We keep getting asked by wet-bench builders for a union that joins rigid PVC pipe to flexible PFA tube in one straight fitting. The lines carry ultrapure water and dilute acids and alkalis at up to 0.5 MPa, liquid and room anywhere from 0 to 50 °C. One end has to take a taped male R 1 taper pipe thread (ISO 7-1), the other a 1 inch PFA tube, 25.4 mm outside and 22.2 inside. Keep the way through at least 20 mm wide everywhere. The lines run side by side, so no more than 80 mm across.

Two things annoy the fitters today. They have to part the line for service by hand, without twisting the tube or disturbing either the pipe joint or the tube joint, and whatever seals the part they open must be replaceable on the spot. They also never know when a tube joint is tight. Nobody carries a torque wrench in there, so the fitting itself has to tell them, and leave something in hand for nipping it up later. No metal, no grease and no coatings anywhere, please.

Reckon on 5,000 a year and a making cost under 25 euros each, moulds aside. We're a plastics shop, moulding and turning. Two limits to bear in mind: fluoropolymer mouldings much over 7 mm thick come out with voids, and assembly is one person at a bench, so nothing that has to be welded or left to cure.

**Design reasoning**

**Three joints in one fitting**

The brief asks for three joints in a row: a taper pipe thread, a joint that is opened often, and a tube joint that is made once and left alone. Pressure is the basic load. On a 38 mm seal circle, 0.5 MPa gives 0.5 × 1,134 mm² = 570 N trying to part the union. On the tube's 25.4 mm outside it gives about 250 N. Neither is large. The harder conditions are 50 °C, at which fluoropolymers creep, and the ban on metal, which rules out springs and bolts that could make up for it.

The simplest layout has no separate union and parts the line at the tube joint. That disturbs the very joint the fitter wants left alone. A flange with plastic bolts is the next idea. Bolts reached from the tube side must clear a tube nut of about 49 mm, and two 16 mm washers beside it already make 81 mm, over the 80 allowed. Smaller bolts would fit, but need a tool. One large ring nut around a flange is smaller and turns by hand, so I take that.

**The joint that opens**

The pipe end has a flat face with an O-ring groove. The tube side has a flange that lies on this face, and the ring nut pulls it down by a ledge. PTFE straight on PVC would save the ring, but PTFE creeps and the seal would fade. A standard 31.7 × 3.5 mm EPDM O-ring follows the creep and lifts out for renewal. Its groove is 2.7 mm deep, so when the flange meets the face the squeeze is 0.8 / 3.5 = 23%, whatever the hand does. The groove is 38 mm outside and the free ring 38.7, so the outer wall grips the ring while the joint is open.

The nut has a Tr 60 × 3 thread. The lead angle is about 1°, so friction holds it. With friction of 0.15 at thread and ledge, each newton of clamp costs about 8.75 N mm. I estimate 400 N to squeeze the ring; with the 570 N of pressure that is 970 N, or 8.5 N m. Dry PVC on PVC can rub at 0.3 in the thread, which makes it 13 N m. I size for 15 N m, which gives about 1,700 N. Behind the thread the nut has 3.8 mm of wall at the flutes, at least 750 mm² in all, so the mean pull there is under 2.3 MPa. Bending at the ledge's root is higher, an estimated 20 MPa against a yield of 50, or about 35 when warm, still to be tested.

The flange need not turn with the nut, so the tube can stay still. The ledge's friction does drag on the flange, so the body needs something to hold it by. The threads overlap by 10 mm, chamfered ends included. The nut has 11.8 mm to rise before it meets the tightened tube nut, so it comes free with its skirt 0.8 mm above the face and stays captive on the tube side.

**Holding a soft tube without narrowing it**

A stem inside the unstretched tube, with a 2 mm wall, leaves 22.2 − 4 = 18.2 mm, under the 20 allowed. A wall of 1.1 mm would just pass, but so thin a stem would creep inward. So I stretch the tube over something. Flaring it over a cone on the body is possible, but then the seal lives on the nut's force, and that relaxes when warm.

I use a loose PFA sleeve pressed into the tube. Its 29.6 mm bulge stretches the tube by a third, and a cone in the tube nut bears on the slope behind the bulge. At the other end a tongue 1.7 mm thick enters an annular groove 1.5 mm wide in the body. That 0.2 mm of interference seals on both walls even when the nut relaxes. A small conical lip beside the bore and the tube's own front slope in the port's mouth are second and third seals. Between sleeve and tube, the tube's stretch and the nut's pinch have to seal. The sleeve's bore is 22.2 mm at its ends and 22.0 in the middle, where the mould's draft meets. That is the narrowest place in the fitting.

**Telling the fitter**

Counting turns from finger-tight fails because that start shifts with the tube's wall. A plain stop can be felt, but it leaves nothing for nipping up. So I add a gauge ring under the tube nut, with two sprung arms. The nut has 24 lugs, each with a step 0.6 mm deep. The teeth on the arms stand 0.1 mm below the ring's top, so the steps reach them only in the last 0.5 mm, a quarter turn. Height alone decides this, so no thread start has to be timed. The first clear click should come about 0.2 mm in, which leaves 0.3 mm, or 54°, for later. Then the nut's rim lands on the ring.

At full travel an arm bends 0.5 mm on a lever of 20 mm and a depth of 3 mm: 1.5 × 3 × 0.5 / 20² = 0.6% strain. ETFE takes that, and is stiffer than PFA, so it clicks harder. A key in the body's shoulder stops the ring turning. The body and ring have flats for a slim 41 mm spanner with jaws up to 8 mm thick.

**Materials and making, with 25 euros in mind**

Dilute media let me use PVC for the pipe end and ring nut, the two widest pieces. That is the main saving. Both are injection moulded. The pipe end would be 15 mm thick at its collar, so I core a groove 5 mm deep from behind. Its wall over the pipe thread is about 5 mm at the thinnest, which sees 0.5 × 16.5 / 5 = 1.7 MPa from pressure. The 25 mm orifice is drilled out after moulding, since the gate sits there.

The body has a 10 mm flange and a neck nearly 12 mm thick, far beyond the 7 mm limit for moulded fluoropolymer. It is turned from sintered PTFE, which also gives the seal faces a cut finish. The tongue's groove needs a special face-grooving blade. Sleeve, gauge ring and tube nut are moulded, and the nut's crown is kept to 6.5 mm.

A PVC tube nut would be cheaper and strong, but it expands about half as much as the PTFE and PFA it clamps, so it would slacken in the cold and squeeze harder in the warm. PFA expands with them but is weak. So the nut is PVDF, which expands like them and is about three times as strong as PFA.

**Assembly**

The O-ring goes into the pipe end, the body onto the face, and the ring nut over the body. The gauge ring snaps under the body's thread. The sleeve is put in the port and the tube nut run on to one turn short of its stop, so no lug touches the arms. An adhesive label goes on the barrel. The fitter takes the sleeve out again and presses it into the tube. Nothing is welded or cured.

**Check against the brief**

- Pipe end: the Rc 1 thread is 20 mm deep and the longest R 1 thread needs 19.1, so it fits. Its strength isn't shown: each turn past hand-tight wedges the barrel by 2.309 / 16 = 0.14 mm, up to 13 MPa in PVC. The turns it can bear must be worked out before release.
- Tube: the nut's hole is 25.75 mm, 0.35 over the tube, so it passes if the tolerances of both stay within that. The sleeve's tip is 23.4 mm across against a 22.2 bore, so the tube's mouth must be opened a little before pressing. To be tested, with a tool still to be designed.
- Bore of 20 mm: met, 22.0.
- 80 mm across: met, 70.
- 0.5 MPa from 0 to 50 °C: to be tested, above all after weeks at 50 °C.
- Ultrapure water, dilute acids and alkalis: PVC, EPDM, PTFE and PFA are usual for them, but what PVC and EPDM give off to the water is to be tested.
- Parting by hand without twisting the tube or disturbing the other joints: to be tested. The layout lets both sides stay still, but the fitter may have to hold the body by its flats and the pipe end by its two ribs, and 8.5 to 13 N m must suit wet hands. If holding the body takes a spanner, it needs a hand grip instead.
- Replaceable seal: met, a standard O-ring.
- Tightness signal: to be tested. I expect about 3 N at the nut's rim, but loudness needs samples.
- Reserve for nipping up: to be tested, with the click and at 50 °C. There is 0.3 mm by geometry, and with all of it used the warm tube nut carries an estimated 13 MPa against a yield of about 35.
- No metal, grease or coating: met.
- Fluoropolymer mouldings and one-person assembly: met, 6.5 mm at the thickest against 7, and the pieces push, snap or screw together.
- 25 euros: not costed; to be worked out for 5,000 a year before release. PVC for the two widest pieces, moulding wherever the thickness allows it, and a standard O-ring serve it.

The weak spot is the tube nut. Reaching the stop on a new joint takes about 5 N m, or some 1,000 N, and I size it for that. I estimate 13 MPa at the root of its crown. PFA yields at 14 to 15, and at only 11 at 50 °C, and thickening the crown from 6.5 mm to the 7 allowed, or from 4.8 to 5.3 at the root, would only bring the 13 MPa down to 13 × (4.8 / 5.3)² = 10.7. PVDF yields at about 50, and at about 35 at 50 °C, which is 35 / 13 = 2.7 times the stress at the stop. A joint with all its pieces at the tight end takes more force, and PVDF gives less than PFA, which adds to it; how much of the 2.7 that uses up is to be tested. The nut will still relax when warm. The tongue's seal doesn't depend on it, but the seal between sleeve and tube partly does, so the fitter should stop at the click and keep the rest for nipping up. PVDF under load can also crack in alkali. So before release the nut must be tested at the stop at 50 °C, splashed with the alkalis and with all pieces at the tight end. The mould shrinkage of PFA and PVDF also varies by grade and must be confirmed before steel is cut.

design.py (build123d, millimetres) builds the pieces and their assembly, and ends with product, the parts list, where each made piece names the folder of its shop programs. Its other words: bodies: what moves as one, the first standing still; joins: how the copies of a body hold; joints: a tree, each at 0 in the pose drawn; after: joints that move first; holds_by: the pair that keeps a setting, or hand, or load; stops: copies that meet at the end of a range; followers: pushed along until they touch; order: each copy with the way it comes from, and how far; show: about six seconds of the product at work; comes_out: pulls right out; limbs: a latch, tab or flap that bends as part of its piece; yearly: how many are made in a year; spec: the ratings, loads, sizes and flows of such a product.

FILE: design.py
"""Transition union: 1 inch PFA tube to an Rc 1 PVC pipe end."""
from math import degrees, radians, sqrt, tan

from build123d import *


DRAFT = 0.6
SLOPE = tan(radians(DRAFT))
TUBE_OD, TUBE_ID = 25.4, 22.2  # 1 inch PFA tube

# Union seal and thread
ORING_ID, CORD = 31.7, 3.5  # JIS B 2401 P32
GLAND_D, GLAND_W, GLAND_DEPTH = 38, 4.7, 2.7  # the outer wall grips the ring; 23% squeeze, 80% fill
UNION_D, UNION_PITCH = 60, 3  # Tr 60 x 3, ISO 2904

# Pipe end
BARREL_D, BARREL_EDGE, BARREL_ANGLE = 44.5, 0.6, -40
GRIP_D, GRIP_W, GRIP_ANGLE = 47, 3, 27  # two ribs for the hand and the strap wrench
COLLAR_Z, FACE_Z, COLLAR_CHAMFER = 22, 33, 1.5  # the ring nut, run back, bares the face
RC_D, RC_PITCH, RC_DEPTH, RC_TAPER = 33.249, 2.309, 20, 1 / 16  # Rc 1, ISO 7-1
THROAT_D, THROAT_Z, ORIFICE_D, ORIFICE_Z = 29, 27, 25, 29
CORING_W, CORING_DEPTH, CORING_R = 3.2, 5, 1.4  # a groove behind the collar evens out the wall
ROUNDEL_D, ROUNDEL_PAD_D, ROUNDEL_DEPTH, ROUNDEL_Z = 7.5, 4, 0.6, 8.5  # seat of the mould's date pin, blank

# Label
LABEL_W, LABEL_H, LABEL_T, LABEL_Z, LABEL_ANGLE = 21, 12, 0.1, 8.8, -119

# Ring nut
RING_D, RING_H, RING_HOLE_D, RING_ANGLE = 70, 27, 46.4, 13
BAND_H, BAND_EDGE = 16.7, 0.5
SHELL_D, SHELL_H = 67.8, 18
DOME_FOOT_D, DOME_TOP_D, DOME_R = 66.6, 59, 4.5
FLUTES, FLUTE_W, FLUTE_Z, FLUTE_R, LAND_R = 12, 6.4, 2.5, 1.3, 0.8
LEAD_IN, RING_THREAD_TOP, LEDGE_Z, LEDGE_R = 1, 12.5, 21, 1.5

# Body, heights from its sealing face
FLANGE_D, FLANGE_H, BODY_H, BODY_EDGE, INLET_H = 55, 10, 48.5, 1, 5
NECK_D, NECK_TOP, NECK_CHAMFER = 46, 20.5, 0.6
FLATS, FLATS_Z = 41, 16  # spanner size 41, ISO 272; with the gauge ring's flats they take a jaw 8 thick
SEAT_H = 5  # centres the gauge ring and backs its arms
NOTCH_D, NOTCH_R, NOTCH_ANGLE, NOTCH_DEPTH = 10, 24.7, 135, 2.8  # takes the gauge ring's key
NUT_THREAD_D, NUT_PITCH, RELIEF_D, RELIEF_W = 39, 2, 36.2, 4  # M39 x 2, ISO 261
PORT_D, PORT_Z = 30.6, 35.5  # its floor stops the sleeve's collar
GROOVE_D, GROOVE_W, GROOVE_DEPTH, BEVEL = 26.3, 1.5, 4, 0.9  # mean diameter

# Sleeve, heights from the root of its tongue
TONGUE_T, TONGUE_TIP, TONGUE_H, TONGUE_LEAD = 1.7, 1.1, 3.5, 0.35  # 0.2 thicker than the groove is wide
LIP_LAND, LIP_BITE = 0.2, 0.1  # the lip's tip meets the bevel first, next to the bore
SLEEVE_COLLAR_D, SLEEVE_COLLAR_H, STEM_D = 30.4, 4, 27.2
BULGE_D, BULGE_Z, FRONT_RAMP = 29.6, 12.1, 20  # leaves 1.2 in the port's mouth for the stretched tube's 1.4
CREST_Z, CREST_R, REAR_RAMP = 15.4, 1, 40  # and 1.2 under the nut's cone at the click
TIP_CHAMFER, TIP_LAND = 0.3, 0.3

# Gauge ring
GAUGE_D, GAUGE_H, GAUGE_FLATS = 43, 8.5, FLATS + 0.2  # its flats lie within the spanner's play
GAUGE_PLAY, KEY_H = 0.3, 2.5
CATCHES, CATCH_W, CATCH_H, BARB = 2, 4, 1.5, 0.4  # snap under the body's thread
ARMS = 2  # one over each flat
ARM_D, ARM_L, ARM_Z, ARM_T, ARM_ROOT, SLIT = 45.5, 21, 4.2, 3, 1.5, 1.2
TOOTH_H, TOOTH_TOP, TOOTH_RAMP, TOOTH_BACK = 1.2, 0.4, 55, 70  # its steep back snaps up behind the lug

# Tube nut, heights from its rim
NUT_D, NUT_H, NUT_ANGLE = 47.2, 29, -5
CROWN_D, CROWN_ANGLE, CROWN_FLATS, FACET_ANGLE = 41, 15, 44, 9
RIB_D, RIB_W, LONG_RIBS, RIBS, SHORT_RIB_H = 49.4, 3, 8, 24, 20
LUG_T, LUG_H = 1.5, 1.2
TRIP_H = 0.6  # a step inside each lug clicks in the last quarter turn, wherever the threads start
NUT_HOLE_D, NUT_MOUTH_D = TUBE_OD + 0.1, 28  # the hole is 0.3 over the tube once its edge is rounded
SHOULDER_Z = 22.5  # a shallower hole would leave the crown too thick to mould
SHOULDER_D, HAUNCH, HAUNCH_R = 33, 55, 1.2  # a haunch leads the thrust into the wall
NUT_THREAD_TOP = 24.2  # the thread runs out through the haunch's root, so that its pin unscrews
CONE_D, CONE_RAMP, CONE_R = 31.2, REAR_RAMP - 2, 0.8  # presses at the bulge and opens toward the sleeve's tip

# Worked out
TUBE_WALL = (TUBE_OD - TUBE_ID) / 2
RAMP = tan(radians(FRONT_RAMP))
MOUTH_D = BULGE_D + 2 * TUBE_WALL  # the cone below it seats the tube on the bulge's front ramp
MOUTH_Z = BODY_H - (MOUTH_D - PORT_D) / 2 / RAMP
SLEEVE_H = CREST_Z + ((BULGE_D - TUBE_ID) / 2 - TIP_CHAMFER - TIP_LAND) / tan(radians(REAR_RAMP))
CONE_TOP = SHOULDER_Z + (CONE_D - NUT_HOLE_D) / 2 / tan(radians(CONE_RAMP))
GAUGE_BORE = NUT_THREAD_D + GAUGE_PLAY
SEAT_TOP = NECK_TOP + SEAT_H
THREAD_Z = SEAT_TOP + RELIEF_W
THREAD_LEAD = (NUT_THREAD_D - RELIEF_D) / 2
LABEL_R = BARREL_D / 2 - (COLLAR_Z - LABEL_Z) * SLOPE
ROUNDEL_FLOOR = Location((LABEL_R - ROUNDEL_DEPTH, 0, ROUNDEL_Z), (0, 90, 0))
LABEL_ARC = degrees(LABEL_W / (LABEL_R + LABEL_T / 2))
LABEL_LEAN = Rotation(0, DRAFT, -LABEL_ARC / 2)  # it lies on the barrel's draft
RING_Z = FACE_Z + FLANGE_H - LEDGE_Z
GAUGE_Z = FACE_Z + NECK_TOP
NUT_Z = GAUGE_Z + GAUGE_H + NUT_PITCH  # one turn short of its stop


def make_pipe_end():
    barrel, collar, rc, roof = BARREL_D / 2, UNION_D / 2, RC_D / 2, COLLAR_Z + CORING_DEPTH
    with BuildPart() as end:
        with BuildSketch(Plane.XZ) as section:
            Polygon((rc + 0.5, 0), (barrel - COLLAR_Z * SLOPE, 0), (barrel + CORING_DEPTH * SLOPE, roof),
                    (barrel + CORING_W - CORING_DEPTH * SLOPE, roof), (barrel + CORING_W, COLLAR_Z),
                    (collar - COLLAR_CHAMFER, COLLAR_Z), (collar, COLLAR_Z + COLLAR_CHAMFER),
                    (collar, FACE_Z - COLLAR_CHAMFER), (collar - COLLAR_CHAMFER, FACE_Z),
                    (ORIFICE_D / 2, FACE_Z), (ORIFICE_D / 2, ORIFICE_Z),
                    (THROAT_D / 2 - (THROAT_Z - RC_DEPTH) * SLOPE, THROAT_Z), (THROAT_D / 2, RC_DEPTH),
                    (rc - RC_DEPTH * RC_TAPER / 2, RC_DEPTH), (rc, 0.5), align=None)
            fillet(section.vertices().sort_by_distance((barrel, 0))[0], BARREL_EDGE)
            fillet(section.vertices().sort_by_distance((barrel + CORING_W / 2, roof))[:2], CORING_R)
        revolve(axis=Axis.Z)
        with BuildSketch(Plane.XY.offset(roof)):  # grip ribs
            with PolarLocations((GRIP_D - GRIP_W) / 2, 2, GRIP_ANGLE):
                Rectangle(GRIP_W, GRIP_W)
        extrude(amount=roof, dir=(0, 0, -1), taper=DRAFT)
        with BuildSketch(Plane.XY.offset(FACE_Z)):  # O-ring groove
            Circle(GLAND_D / 2)
            Circle(GLAND_D / 2 - GLAND_W, mode=Mode.SUBTRACT)
        extrude(amount=-GLAND_DEPTH, mode=Mode.SUBTRACT)
        fillet(end.edges(Select.LAST).group_by(Axis.Z)[0], 0.5)
        with Locations(ROUNDEL_FLOOR):
            Cylinder(ROUNDEL_D / 2, 2 * ROUNDEL_DEPTH, align=None, mode=Mode.SUBTRACT)
            Cylinder(ROUNDEL_PAD_D / 2, ROUNDEL_DEPTH / 2, align=None)
    return end.part


def make_label():
    with BuildPart() as label:
        with BuildSketch(Plane.XZ):
            with Locations((LABEL_R + LABEL_T / 2, 0)):
                Rectangle(LABEL_T, LABEL_H)
        revolve(axis=Axis.Z, revolution_arc=LABEL_ARC)
    return label.part


def make_o_ring():
    with BuildPart() as ring:
        Torus((ORING_ID + CORD) / 2, CORD / 2)
    return ring.part


def make_ring_nut():
    band, shell, thread, recess = RING_D / 2, SHELL_D / 2, UNION_D / 2, FLANGE_D / 2 + 0.5
    with BuildPart() as nut:
        with BuildSketch(Plane.XZ):  # grip band
            Polygon((shell - 1, 0), (band, 0), (band - BAND_H * SLOPE, BAND_H), (shell - 1, BAND_H), align=None)
        revolve(axis=Axis.Z)
        with BuildSketch(Plane.YZ.offset(thread)):
            with Locations((0, FLUTE_Z)):
                Trapezoid(FLUTE_W + 2 * BAND_H * SLOPE, BAND_H, 90 + DRAFT, align=(Align.CENTER, Align.MIN))
            fillet(vertices().group_by(Axis.Y)[0], FLUTE_R)
        flute = extrude(amount=band - thread + 1, dir=(1, 0, 0), mode=Mode.PRIVATE)
        with PolarLocations(0, FLUTES):
            add(flute, mode=Mode.SUBTRACT)
        fillet(nut.edges().filter_by(GeomType.LINE).group_by(Axis.Z)[-1], LAND_R)
        with BuildSketch(Plane.XZ) as section:  # shell, dome, ledge and thread
            Polygon((thread + 0.8, 0), (shell, 0), (shell - SHELL_H * SLOPE, SHELL_H), (DOME_FOOT_D / 2, SHELL_H),
                    (DOME_TOP_D / 2, RING_H), (RING_HOLE_D / 2, RING_H),
                    (RING_HOLE_D / 2 + (RING_H - LEDGE_Z) * SLOPE, LEDGE_Z), (recess, LEDGE_Z),
                    (recess + 0.2, RING_THREAD_TOP + 1), (thread, RING_THREAD_TOP), (thread, LEAD_IN), align=None)
            fillet(section.vertices().sort_by_distance((DOME_TOP_D / 2, RING_H))[0], DOME_R)
            fillet(section.vertices().sort_by_distance((recess, LEDGE_Z))[0], LEDGE_R)
        revolve(axis=Axis.Z)
        grip = nut.faces().sort_by_distance((band, 0, FLUTE_Z / 2))[0]
        fillet([edge for edge in grip.edges() if edge.center().Z > FLUTE_Z - 0.1], BAND_EDGE)
    return nut.part


def body_outside():
    """Radius and height of the body's corners, from the port's rim down to the flange."""
    thread, neck, flange = NUT_THREAD_D / 2, NECK_D / 2, FLANGE_D / 2
    return [(RELIEF_D / 2, BODY_H), (thread, BODY_H - THREAD_LEAD), (thread, NECK_TOP),
            (neck - NECK_CHAMFER, NECK_TOP), (neck, NECK_TOP - NECK_CHAMFER), (neck, FLANGE_H),
            (flange - BODY_EDGE, FLANGE_H), (flange, FLANGE_H - BODY_EDGE)]


def body_port():
    """The same inside: conical mouth, port, floor and the bevel that seats the sleeve's lip."""
    return [(MOUTH_D / 2, BODY_H), (PORT_D / 2, MOUTH_Z), (PORT_D / 2, PORT_Z),
            (TUBE_ID / 2 + BEVEL, PORT_Z), (TUBE_ID / 2, PORT_Z - BEVEL)]


def make_body():
    with BuildPart() as body:
        with BuildSketch(Plane.XZ):
            Polygon(*body_port(), (TUBE_ID / 2, INLET_H), (ORIFICE_D / 2, 0), (FLANGE_D / 2 - BODY_EDGE, 0),
                    (FLANGE_D / 2, BODY_EDGE), *reversed(body_outside()), align=None)
            with Locations((RELIEF_D / 2, SEAT_TOP)):  # thread relief
                Rectangle(RELIEF_W, RELIEF_W, align=Align.MIN, mode=Mode.SUBTRACT)
        revolve(axis=Axis.Z)
        with BuildSketch(Plane.XY.offset(PORT_Z)):  # groove for the sleeve's tongue
            Circle((GROOVE_D + GROOVE_W) / 2)
            Circle((GROOVE_D - GROOVE_W) / 2, mode=Mode.SUBTRACT)
        extrude(amount=-GROOVE_DEPTH, mode=Mode.SUBTRACT)
        with BuildSketch(Plane.XY.offset(FLATS_Z)):  # spanner flats
            Rectangle(NECK_D, FLANGE_D)
            Rectangle(NECK_D, FLATS, mode=Mode.SUBTRACT)
        extrude(amount=NECK_TOP - FLATS_Z, mode=Mode.SUBTRACT)
        with BuildSketch(Plane.XY.offset(NECK_TOP)):  # key notch
            with PolarLocations(NOTCH_R, 1, NOTCH_ANGLE):
                Circle(NOTCH_D / 2)
        extrude(amount=-NOTCH_DEPTH, mode=Mode.SUBTRACT)
    return body.part


def make_sleeve():
    bore, inner, outer = TUBE_ID / 2, (GROOVE_D - TONGUE_T) / 2, (GROOVE_D + TONGUE_T) / 2
    lip, crest = LIP_LAND - BEVEL - LIP_BITE, (BULGE_D / 2 - (CREST_Z - BULGE_Z) * SLOPE, CREST_Z)
    with BuildPart() as sleeve:
        with BuildSketch(Plane.XZ) as section:
            Polygon((bore, lip), (bore + LIP_LAND, lip), (bore + BEVEL, 0), (inner, 0),  # lip
                    (inner + (TONGUE_H - TONGUE_LEAD) * SLOPE, TONGUE_LEAD - TONGUE_H),
                    ((GROOVE_D - TONGUE_TIP) / 2, -TONGUE_H), ((GROOVE_D + TONGUE_TIP) / 2, -TONGUE_H),  # tongue
                    (outer, TONGUE_LEAD - TONGUE_H),
                    (outer, 0), (SLEEVE_COLLAR_D / 2, 0), (SLEEVE_COLLAR_D / 2, SLEEVE_COLLAR_H),  # collar
                    (STEM_D / 2, SLEEVE_COLLAR_H), (STEM_D / 2, BULGE_Z - (BULGE_D - STEM_D) / 2 / RAMP),
                    (BULGE_D / 2, BULGE_Z), crest, (bore + TIP_CHAMFER + TIP_LAND, SLEEVE_H),  # bulge
                    (bore + TIP_CHAMFER, SLEEVE_H), (bore, SLEEVE_H - 2 * TIP_CHAMFER),
                    (bore - SLEEVE_H / 2 * SLOPE, SLEEVE_H / 2), align=None)
            fillet(section.vertices().sort_by_distance(crest)[0], CREST_R)
        revolve(axis=Axis.Z)
    return sleeve.part


def make_gauge_ring():
    bore, outer, end, top = GAUGE_BORE / 2, GAUGE_D / 2, ARM_L / 2, ARM_Z + ARM_T
    crest = end - TOOTH_H / tan(radians(TOOTH_RAMP)) - TOOTH_TOP
    with BuildPart() as ring:
        with BuildSketch():
            Circle(outer)
        extrude(amount=GAUGE_H, taper=DRAFT)
        with BuildSketch():  # flats in line with the body's
            Rectangle(GAUGE_D, ARM_D)
            Rectangle(GAUGE_D, GAUGE_FLATS, mode=Mode.SUBTRACT)
        extrude(amount=ARM_Z, mode=Mode.SUBTRACT)
        for n in range(ARMS):
            side = Plane.XZ.rotated((0, 0, n * 360 / ARMS))
            with BuildSketch(side):  # window
                with Locations((-end, ARM_Z - SLIT)):
                    Rectangle(ARM_L + SLIT, GAUGE_H, align=Align.MIN)
            extrude(amount=ARM_D, mode=Mode.SUBTRACT)
            with BuildSketch(side):  # click arm; its tooth stands square to it, so the lug pushes toward the root
                Polygon((-end - ARM_ROOT, ARM_Z), (end, ARM_Z), (end, top), (crest + TOOTH_TOP, top + TOOTH_H),
                        (crest, top + TOOTH_H), (crest - TOOTH_H / tan(radians(TOOTH_BACK)), top),
                        (-end - ARM_ROOT, top), align=None)
            extrude(amount=ARM_D)
        with BuildSketch():  # the arms stand proud of the ring
            Circle(ARM_D / 2)
        extrude(amount=GAUGE_H, taper=DRAFT, mode=Mode.INTERSECT)
        with BuildSketch():  # bore
            Circle(bore)
        extrude(amount=GAUGE_H, taper=DRAFT, mode=Mode.SUBTRACT)
        with BuildSketch():  # the key keeps it from turning
            with PolarLocations(NOTCH_R, 1, NOTCH_ANGLE):
                Circle((NOTCH_D - GAUGE_PLAY) / 2)
            Circle(outer, mode=Mode.INTERSECT)
        extrude(amount=-KEY_H)
        tip, root = NUT_THREAD_D / 2 - BARB, bore + 0.2
        for n in range(CATCHES):
            with BuildSketch(Plane.XZ.rotated((0, 0, n * 360 / CATCHES))):
                Polygon((root, GAUGE_H - CATCH_H), (root, GAUGE_H), (tip, GAUGE_H), (tip, GAUGE_H - 0.4), align=None)
            extrude(amount=CATCH_W / 2, both=True)
    return ring.part


def make_tube_nut():
    wall, thread, rib = NUT_D / 2, NUT_THREAD_D / 2, RIB_D / 2
    root = (thread, SHOULDER_Z + (thread - SHOULDER_D / 2) * tan(radians(HAUNCH)))
    with BuildPart() as nut:
        with BuildSketch(Plane.XZ) as section:
            Polygon((thread + 0.2, 0), (wall, 0), (wall - NUT_H * SLOPE, NUT_H), (NUT_MOUTH_D / 2, NUT_H),
                    (NUT_HOLE_D / 2, CONE_TOP), (CONE_D / 2, SHOULDER_Z), (SHOULDER_D / 2, SHOULDER_Z), root,
                    (thread, 0.2), align=None)
            fillet(section.vertices().sort_by_distance((NUT_HOLE_D / 2, CONE_TOP))[0], CONE_R)
            fillet(section.vertices().sort_by_distance((CONE_D / 2, SHOULDER_Z))[0], CONE_R)
            fillet(section.vertices().sort_by_distance(root)[0], HAUNCH_R)
        revolve(axis=Axis.Z)
        with BuildSketch():  # eight facets run out below the crown
            RegularPolygon(CROWN_FLATS / 2 + NUT_H * tan(radians(FACET_ANGLE)), LONG_RIBS, major_radius=False)
        extrude(amount=NUT_H, taper=FACET_ANGLE, mode=Mode.INTERSECT)
        for place, height in enumerate((NUT_H, SHORT_RIB_H, SHORT_RIB_H)):  # ribs for the hook spanner
            with BuildSketch():
                with PolarLocations(rib - RIB_W / 2, LONG_RIBS, place * 360 / RIBS):
                    Rectangle(RIB_W, RIB_W)
            extrude(amount=height, taper=DRAFT)
        with BuildSketch(Plane.XZ):  # crown chamfer
            with Locations(Location((CROWN_D / 2, NUT_H), -CROWN_ANGLE)):
                Rectangle(2 * RIB_W, RIB_W, align=Align.MIN)
        revolve(axis=Axis.Z, mode=Mode.SUBTRACT)
        for width, height in ((LUG_T, LUG_H), (RIB_W, TRIP_H)):  # a lug under each rib; its step trips the click arms
            with BuildSketch():
                with PolarLocations(rib - width / 2, RIBS):
                    Rectangle(width, RIB_W)
            extrude(amount=-height, taper=2)
    return nut.part


if __name__ == "__main__":
    assembly = Compound(children=[
        Location((0, 0, 0), (0, 0, BARREL_ANGLE)) * make_pipe_end(),  # Pipe end-1
        Location((0, 0, LABEL_Z), (0, 0, LABEL_ANGLE)) * LABEL_LEAN * make_label(),  # Label-1
        Location((0, 0, FACE_Z - GLAND_DEPTH / 2)) * make_o_ring(),  # O-ring-1
        Location((0, 0, FACE_Z)) * make_body(),  # Body-1
        Location((0, 0, RING_Z), (0, 0, RING_ANGLE)) * make_ring_nut(),  # Ring nut-1
        Location((0, 0, GAUGE_Z)) * make_gauge_ring(),  # Gauge ring-1
        Location((0, 0, FACE_Z + PORT_Z)) * make_sleeve(),  # Sleeve-1
        Location((0, 0, NUT_Z), (0, 0, NUT_ANGLE)) * make_tube_nut(),  # Tube nut-1
    ])


def thread(male, d, pitch, start, end):
    return {"male": male, "d": d, "pitch": pitch, "from": [0, 0, start], "to": [0, 0, end]}


UP = [0, 0, 1]
RING_LIFT = GAUGE_Z + GAUGE_H - LUG_H - RING_Z - RING_H  # up to the lugs of the tightened tube nut
RING_AWAY = 360 * RING_LIFT / UNION_PITCH
ARM_Y = sqrt(GAUGE_D**2 - ARM_L**2) / 2
CLICKS = {"near click": 1, "far click": -1}

product = {
    "name": "PFA tube to PVC pipe union, size 25",
    "yearly": 5000,
    "pieces": {
        # The Rc 1 pin has the 1:16 taper of the bore; the thread is listed at its gauge diameter
        "Pipe end": {"folder": "pipe_end", "material": "PVC", "finish": "#1f2630 plastic",
                     "threads": [thread(True, UNION_D, UNION_PITCH, COLLAR_Z, FACE_Z),
                                 thread(False, RC_D, RC_PITCH, 0, RC_DEPTH)]},
        "Label": {"folder": "label", "material": "PET", "finish": "white plastic"},
        "O-ring": {"bought": f"ORING {ORING_ID}x{CORD}", "material": "rubber EPDM"},
        "Body": {"folder": "body", "material": "PTFE", "finish": "white plastic",
                 "threads": [thread(True, NUT_THREAD_D, NUT_PITCH, THREAD_Z, BODY_H)]},
        "Ring nut": {"folder": "ring_nut", "material": "PVC", "finish": "#1f2630 plastic",
                     "threads": [thread(False, UNION_D, UNION_PITCH, LEAD_IN, RING_THREAD_TOP)]},
        "Gauge ring": {"folder": "gauge_ring", "material": "ETFE", "finish": "#e8e6e3 plastic"},
        "Sleeve": {"folder": "sleeve", "material": "PFA", "finish": "#eeedf2 plastic"},
        "Tube nut": {"folder": "tube_nut", "material": "PVDF", "finish": "#eeedf2 plastic",
                     "threads": [thread(False, NUT_THREAD_D, NUT_PITCH, 0, NUT_THREAD_TOP)]},
    },
    "bodies": {"pipe side": ["Pipe end-1", "Label-1", "O-ring-1"],
               "tube side": ["Body-1", "Gauge ring-1", "Sleeve-1"],
               "ring nut": ["Ring nut-1"],
               "tube nut": ["Tube nut-1"]},
    "joins": [["Label-1", "Pipe end-1", "glue"], ["Sleeve-1", "Body-1", "press"], ["Gauge ring-1", "Body-1", "snap"]],
    "joints": [
        {"name": "undo", "type": "screw", "on": "pipe side", "moves": "ring nut", "at": [0, 0, RING_Z], "axis": UP,
         "pitch": UNION_PITCH, "range": [0, RING_AWAY], "comes_out": True},
        {"name": "part", "type": "slide", "on": "pipe side", "moves": "tube side", "at": [0, 0, FACE_Z], "axis": UP,
         "range": [0, RING_LIFT], "comes_out": True, "after": {"undo": RING_AWAY}, "holds_by": "hand"},
        {"name": "tighten", "type": "screw", "on": "tube side", "moves": "tube nut", "at": [0, 0, NUT_Z], "axis": UP,
         "pitch": NUT_PITCH, "range": [-360, 360 * (FACE_Z + BODY_H - NUT_Z) / NUT_PITCH], "comes_out": True},
    ],
    "limbs": [{"name": name, "of": "Gauge ring-1", "at": [-side * ARM_L / 2, -side * ARM_Y, GAUGE_Z + ARM_Z + ARM_T / 2],
               "box": [[side * 0.1 - ARM_L / 2, min(0, -side * ARM_D), ARM_Z - SLIT / 2],
                       [side * 0.1 + ARM_L / 2, max(0, -side * ARM_D), GAUGE_H]],
               "axis": [0, side, 0], "range": [0, 2.7]} for name, side in CLICKS.items()],
    "followers": [{"joint": name, "between": ["Gauge ring-1", "Tube nut-1"], "toward": -1} for name in CLICKS],
    "stops": [{"joint": "undo", "at": 0, "between": ["Ring nut-1", "Body-1"]},
              {"joint": "part", "at": 0, "between": ["Body-1", "Pipe end-1"]},
              {"joint": "tighten", "at": -360, "between": ["Tube nut-1", "Gauge ring-1"]}],
    "order": [{"put": ["Pipe end-1"]},
              {"put": ["O-ring-1"], "from": UP, "travel": 10},
              {"put": ["Body-1"], "from": UP, "travel": 10},
              {"put": ["Ring nut-1"], "from": UP, "travel": 60},
              {"put": ["Gauge ring-1"], "from": UP, "travel": 30},
              {"put": ["Sleeve-1"], "from": UP, "travel": 25},
              {"put": ["Tube nut-1"], "from": UP, "travel": 30},
              {"put": ["Label-1"], "from": list(Vector(1, 0, 0).rotate(Axis.Z, LABEL_ANGLE)), "travel": 20}],
    "show": [{"move": {"tighten": -360}, "seconds": 1.5}, {"move": {"undo": RING_AWAY}, "seconds": 1.4},
             {"move": {"part": RING_LIFT}, "seconds": 0.8}, {"move": {"part": 0}, "seconds": 0.8},
             {"move": {"undo": 0}, "seconds": 1.4}, {"move": {"tighten": 0}, "seconds": 0.7}],
    "spec": {"size": [RING_D, RING_D, NUT_Z + NUT_H], "bar": 5, "range_c": [0, 50],
             "mates": [["Pipe end-1", "Rc1", [0, 0, 0], [0, 0, -1]],
                       ["Tube nut-1", "sleeve fitting for 25.4 x 22.2 PFA", [0, 0, NUT_Z + NUT_H], UP]],
             "wetted": ["Pipe end-1", "O-ring-1", "Body-1", "Sleeve-1"],
             "meets": ["ultrapure water", "dilute acids", "dilute alkalis"],
             "flows": [{"of": "water", "bar": 5, "in": [0, 0, 2], "out": [0, 0, FACE_Z + PORT_Z + SLEEVE_H - 2], "bore": 22}],
             "loads": [{"in": "Pipe end-1", "bar": 5}, {"in": "Body-1", "bar": 5},
                       {"joint": "undo", "newton_metres": 15}, {"joint": "tighten", "newton_metres": 5}]},
}
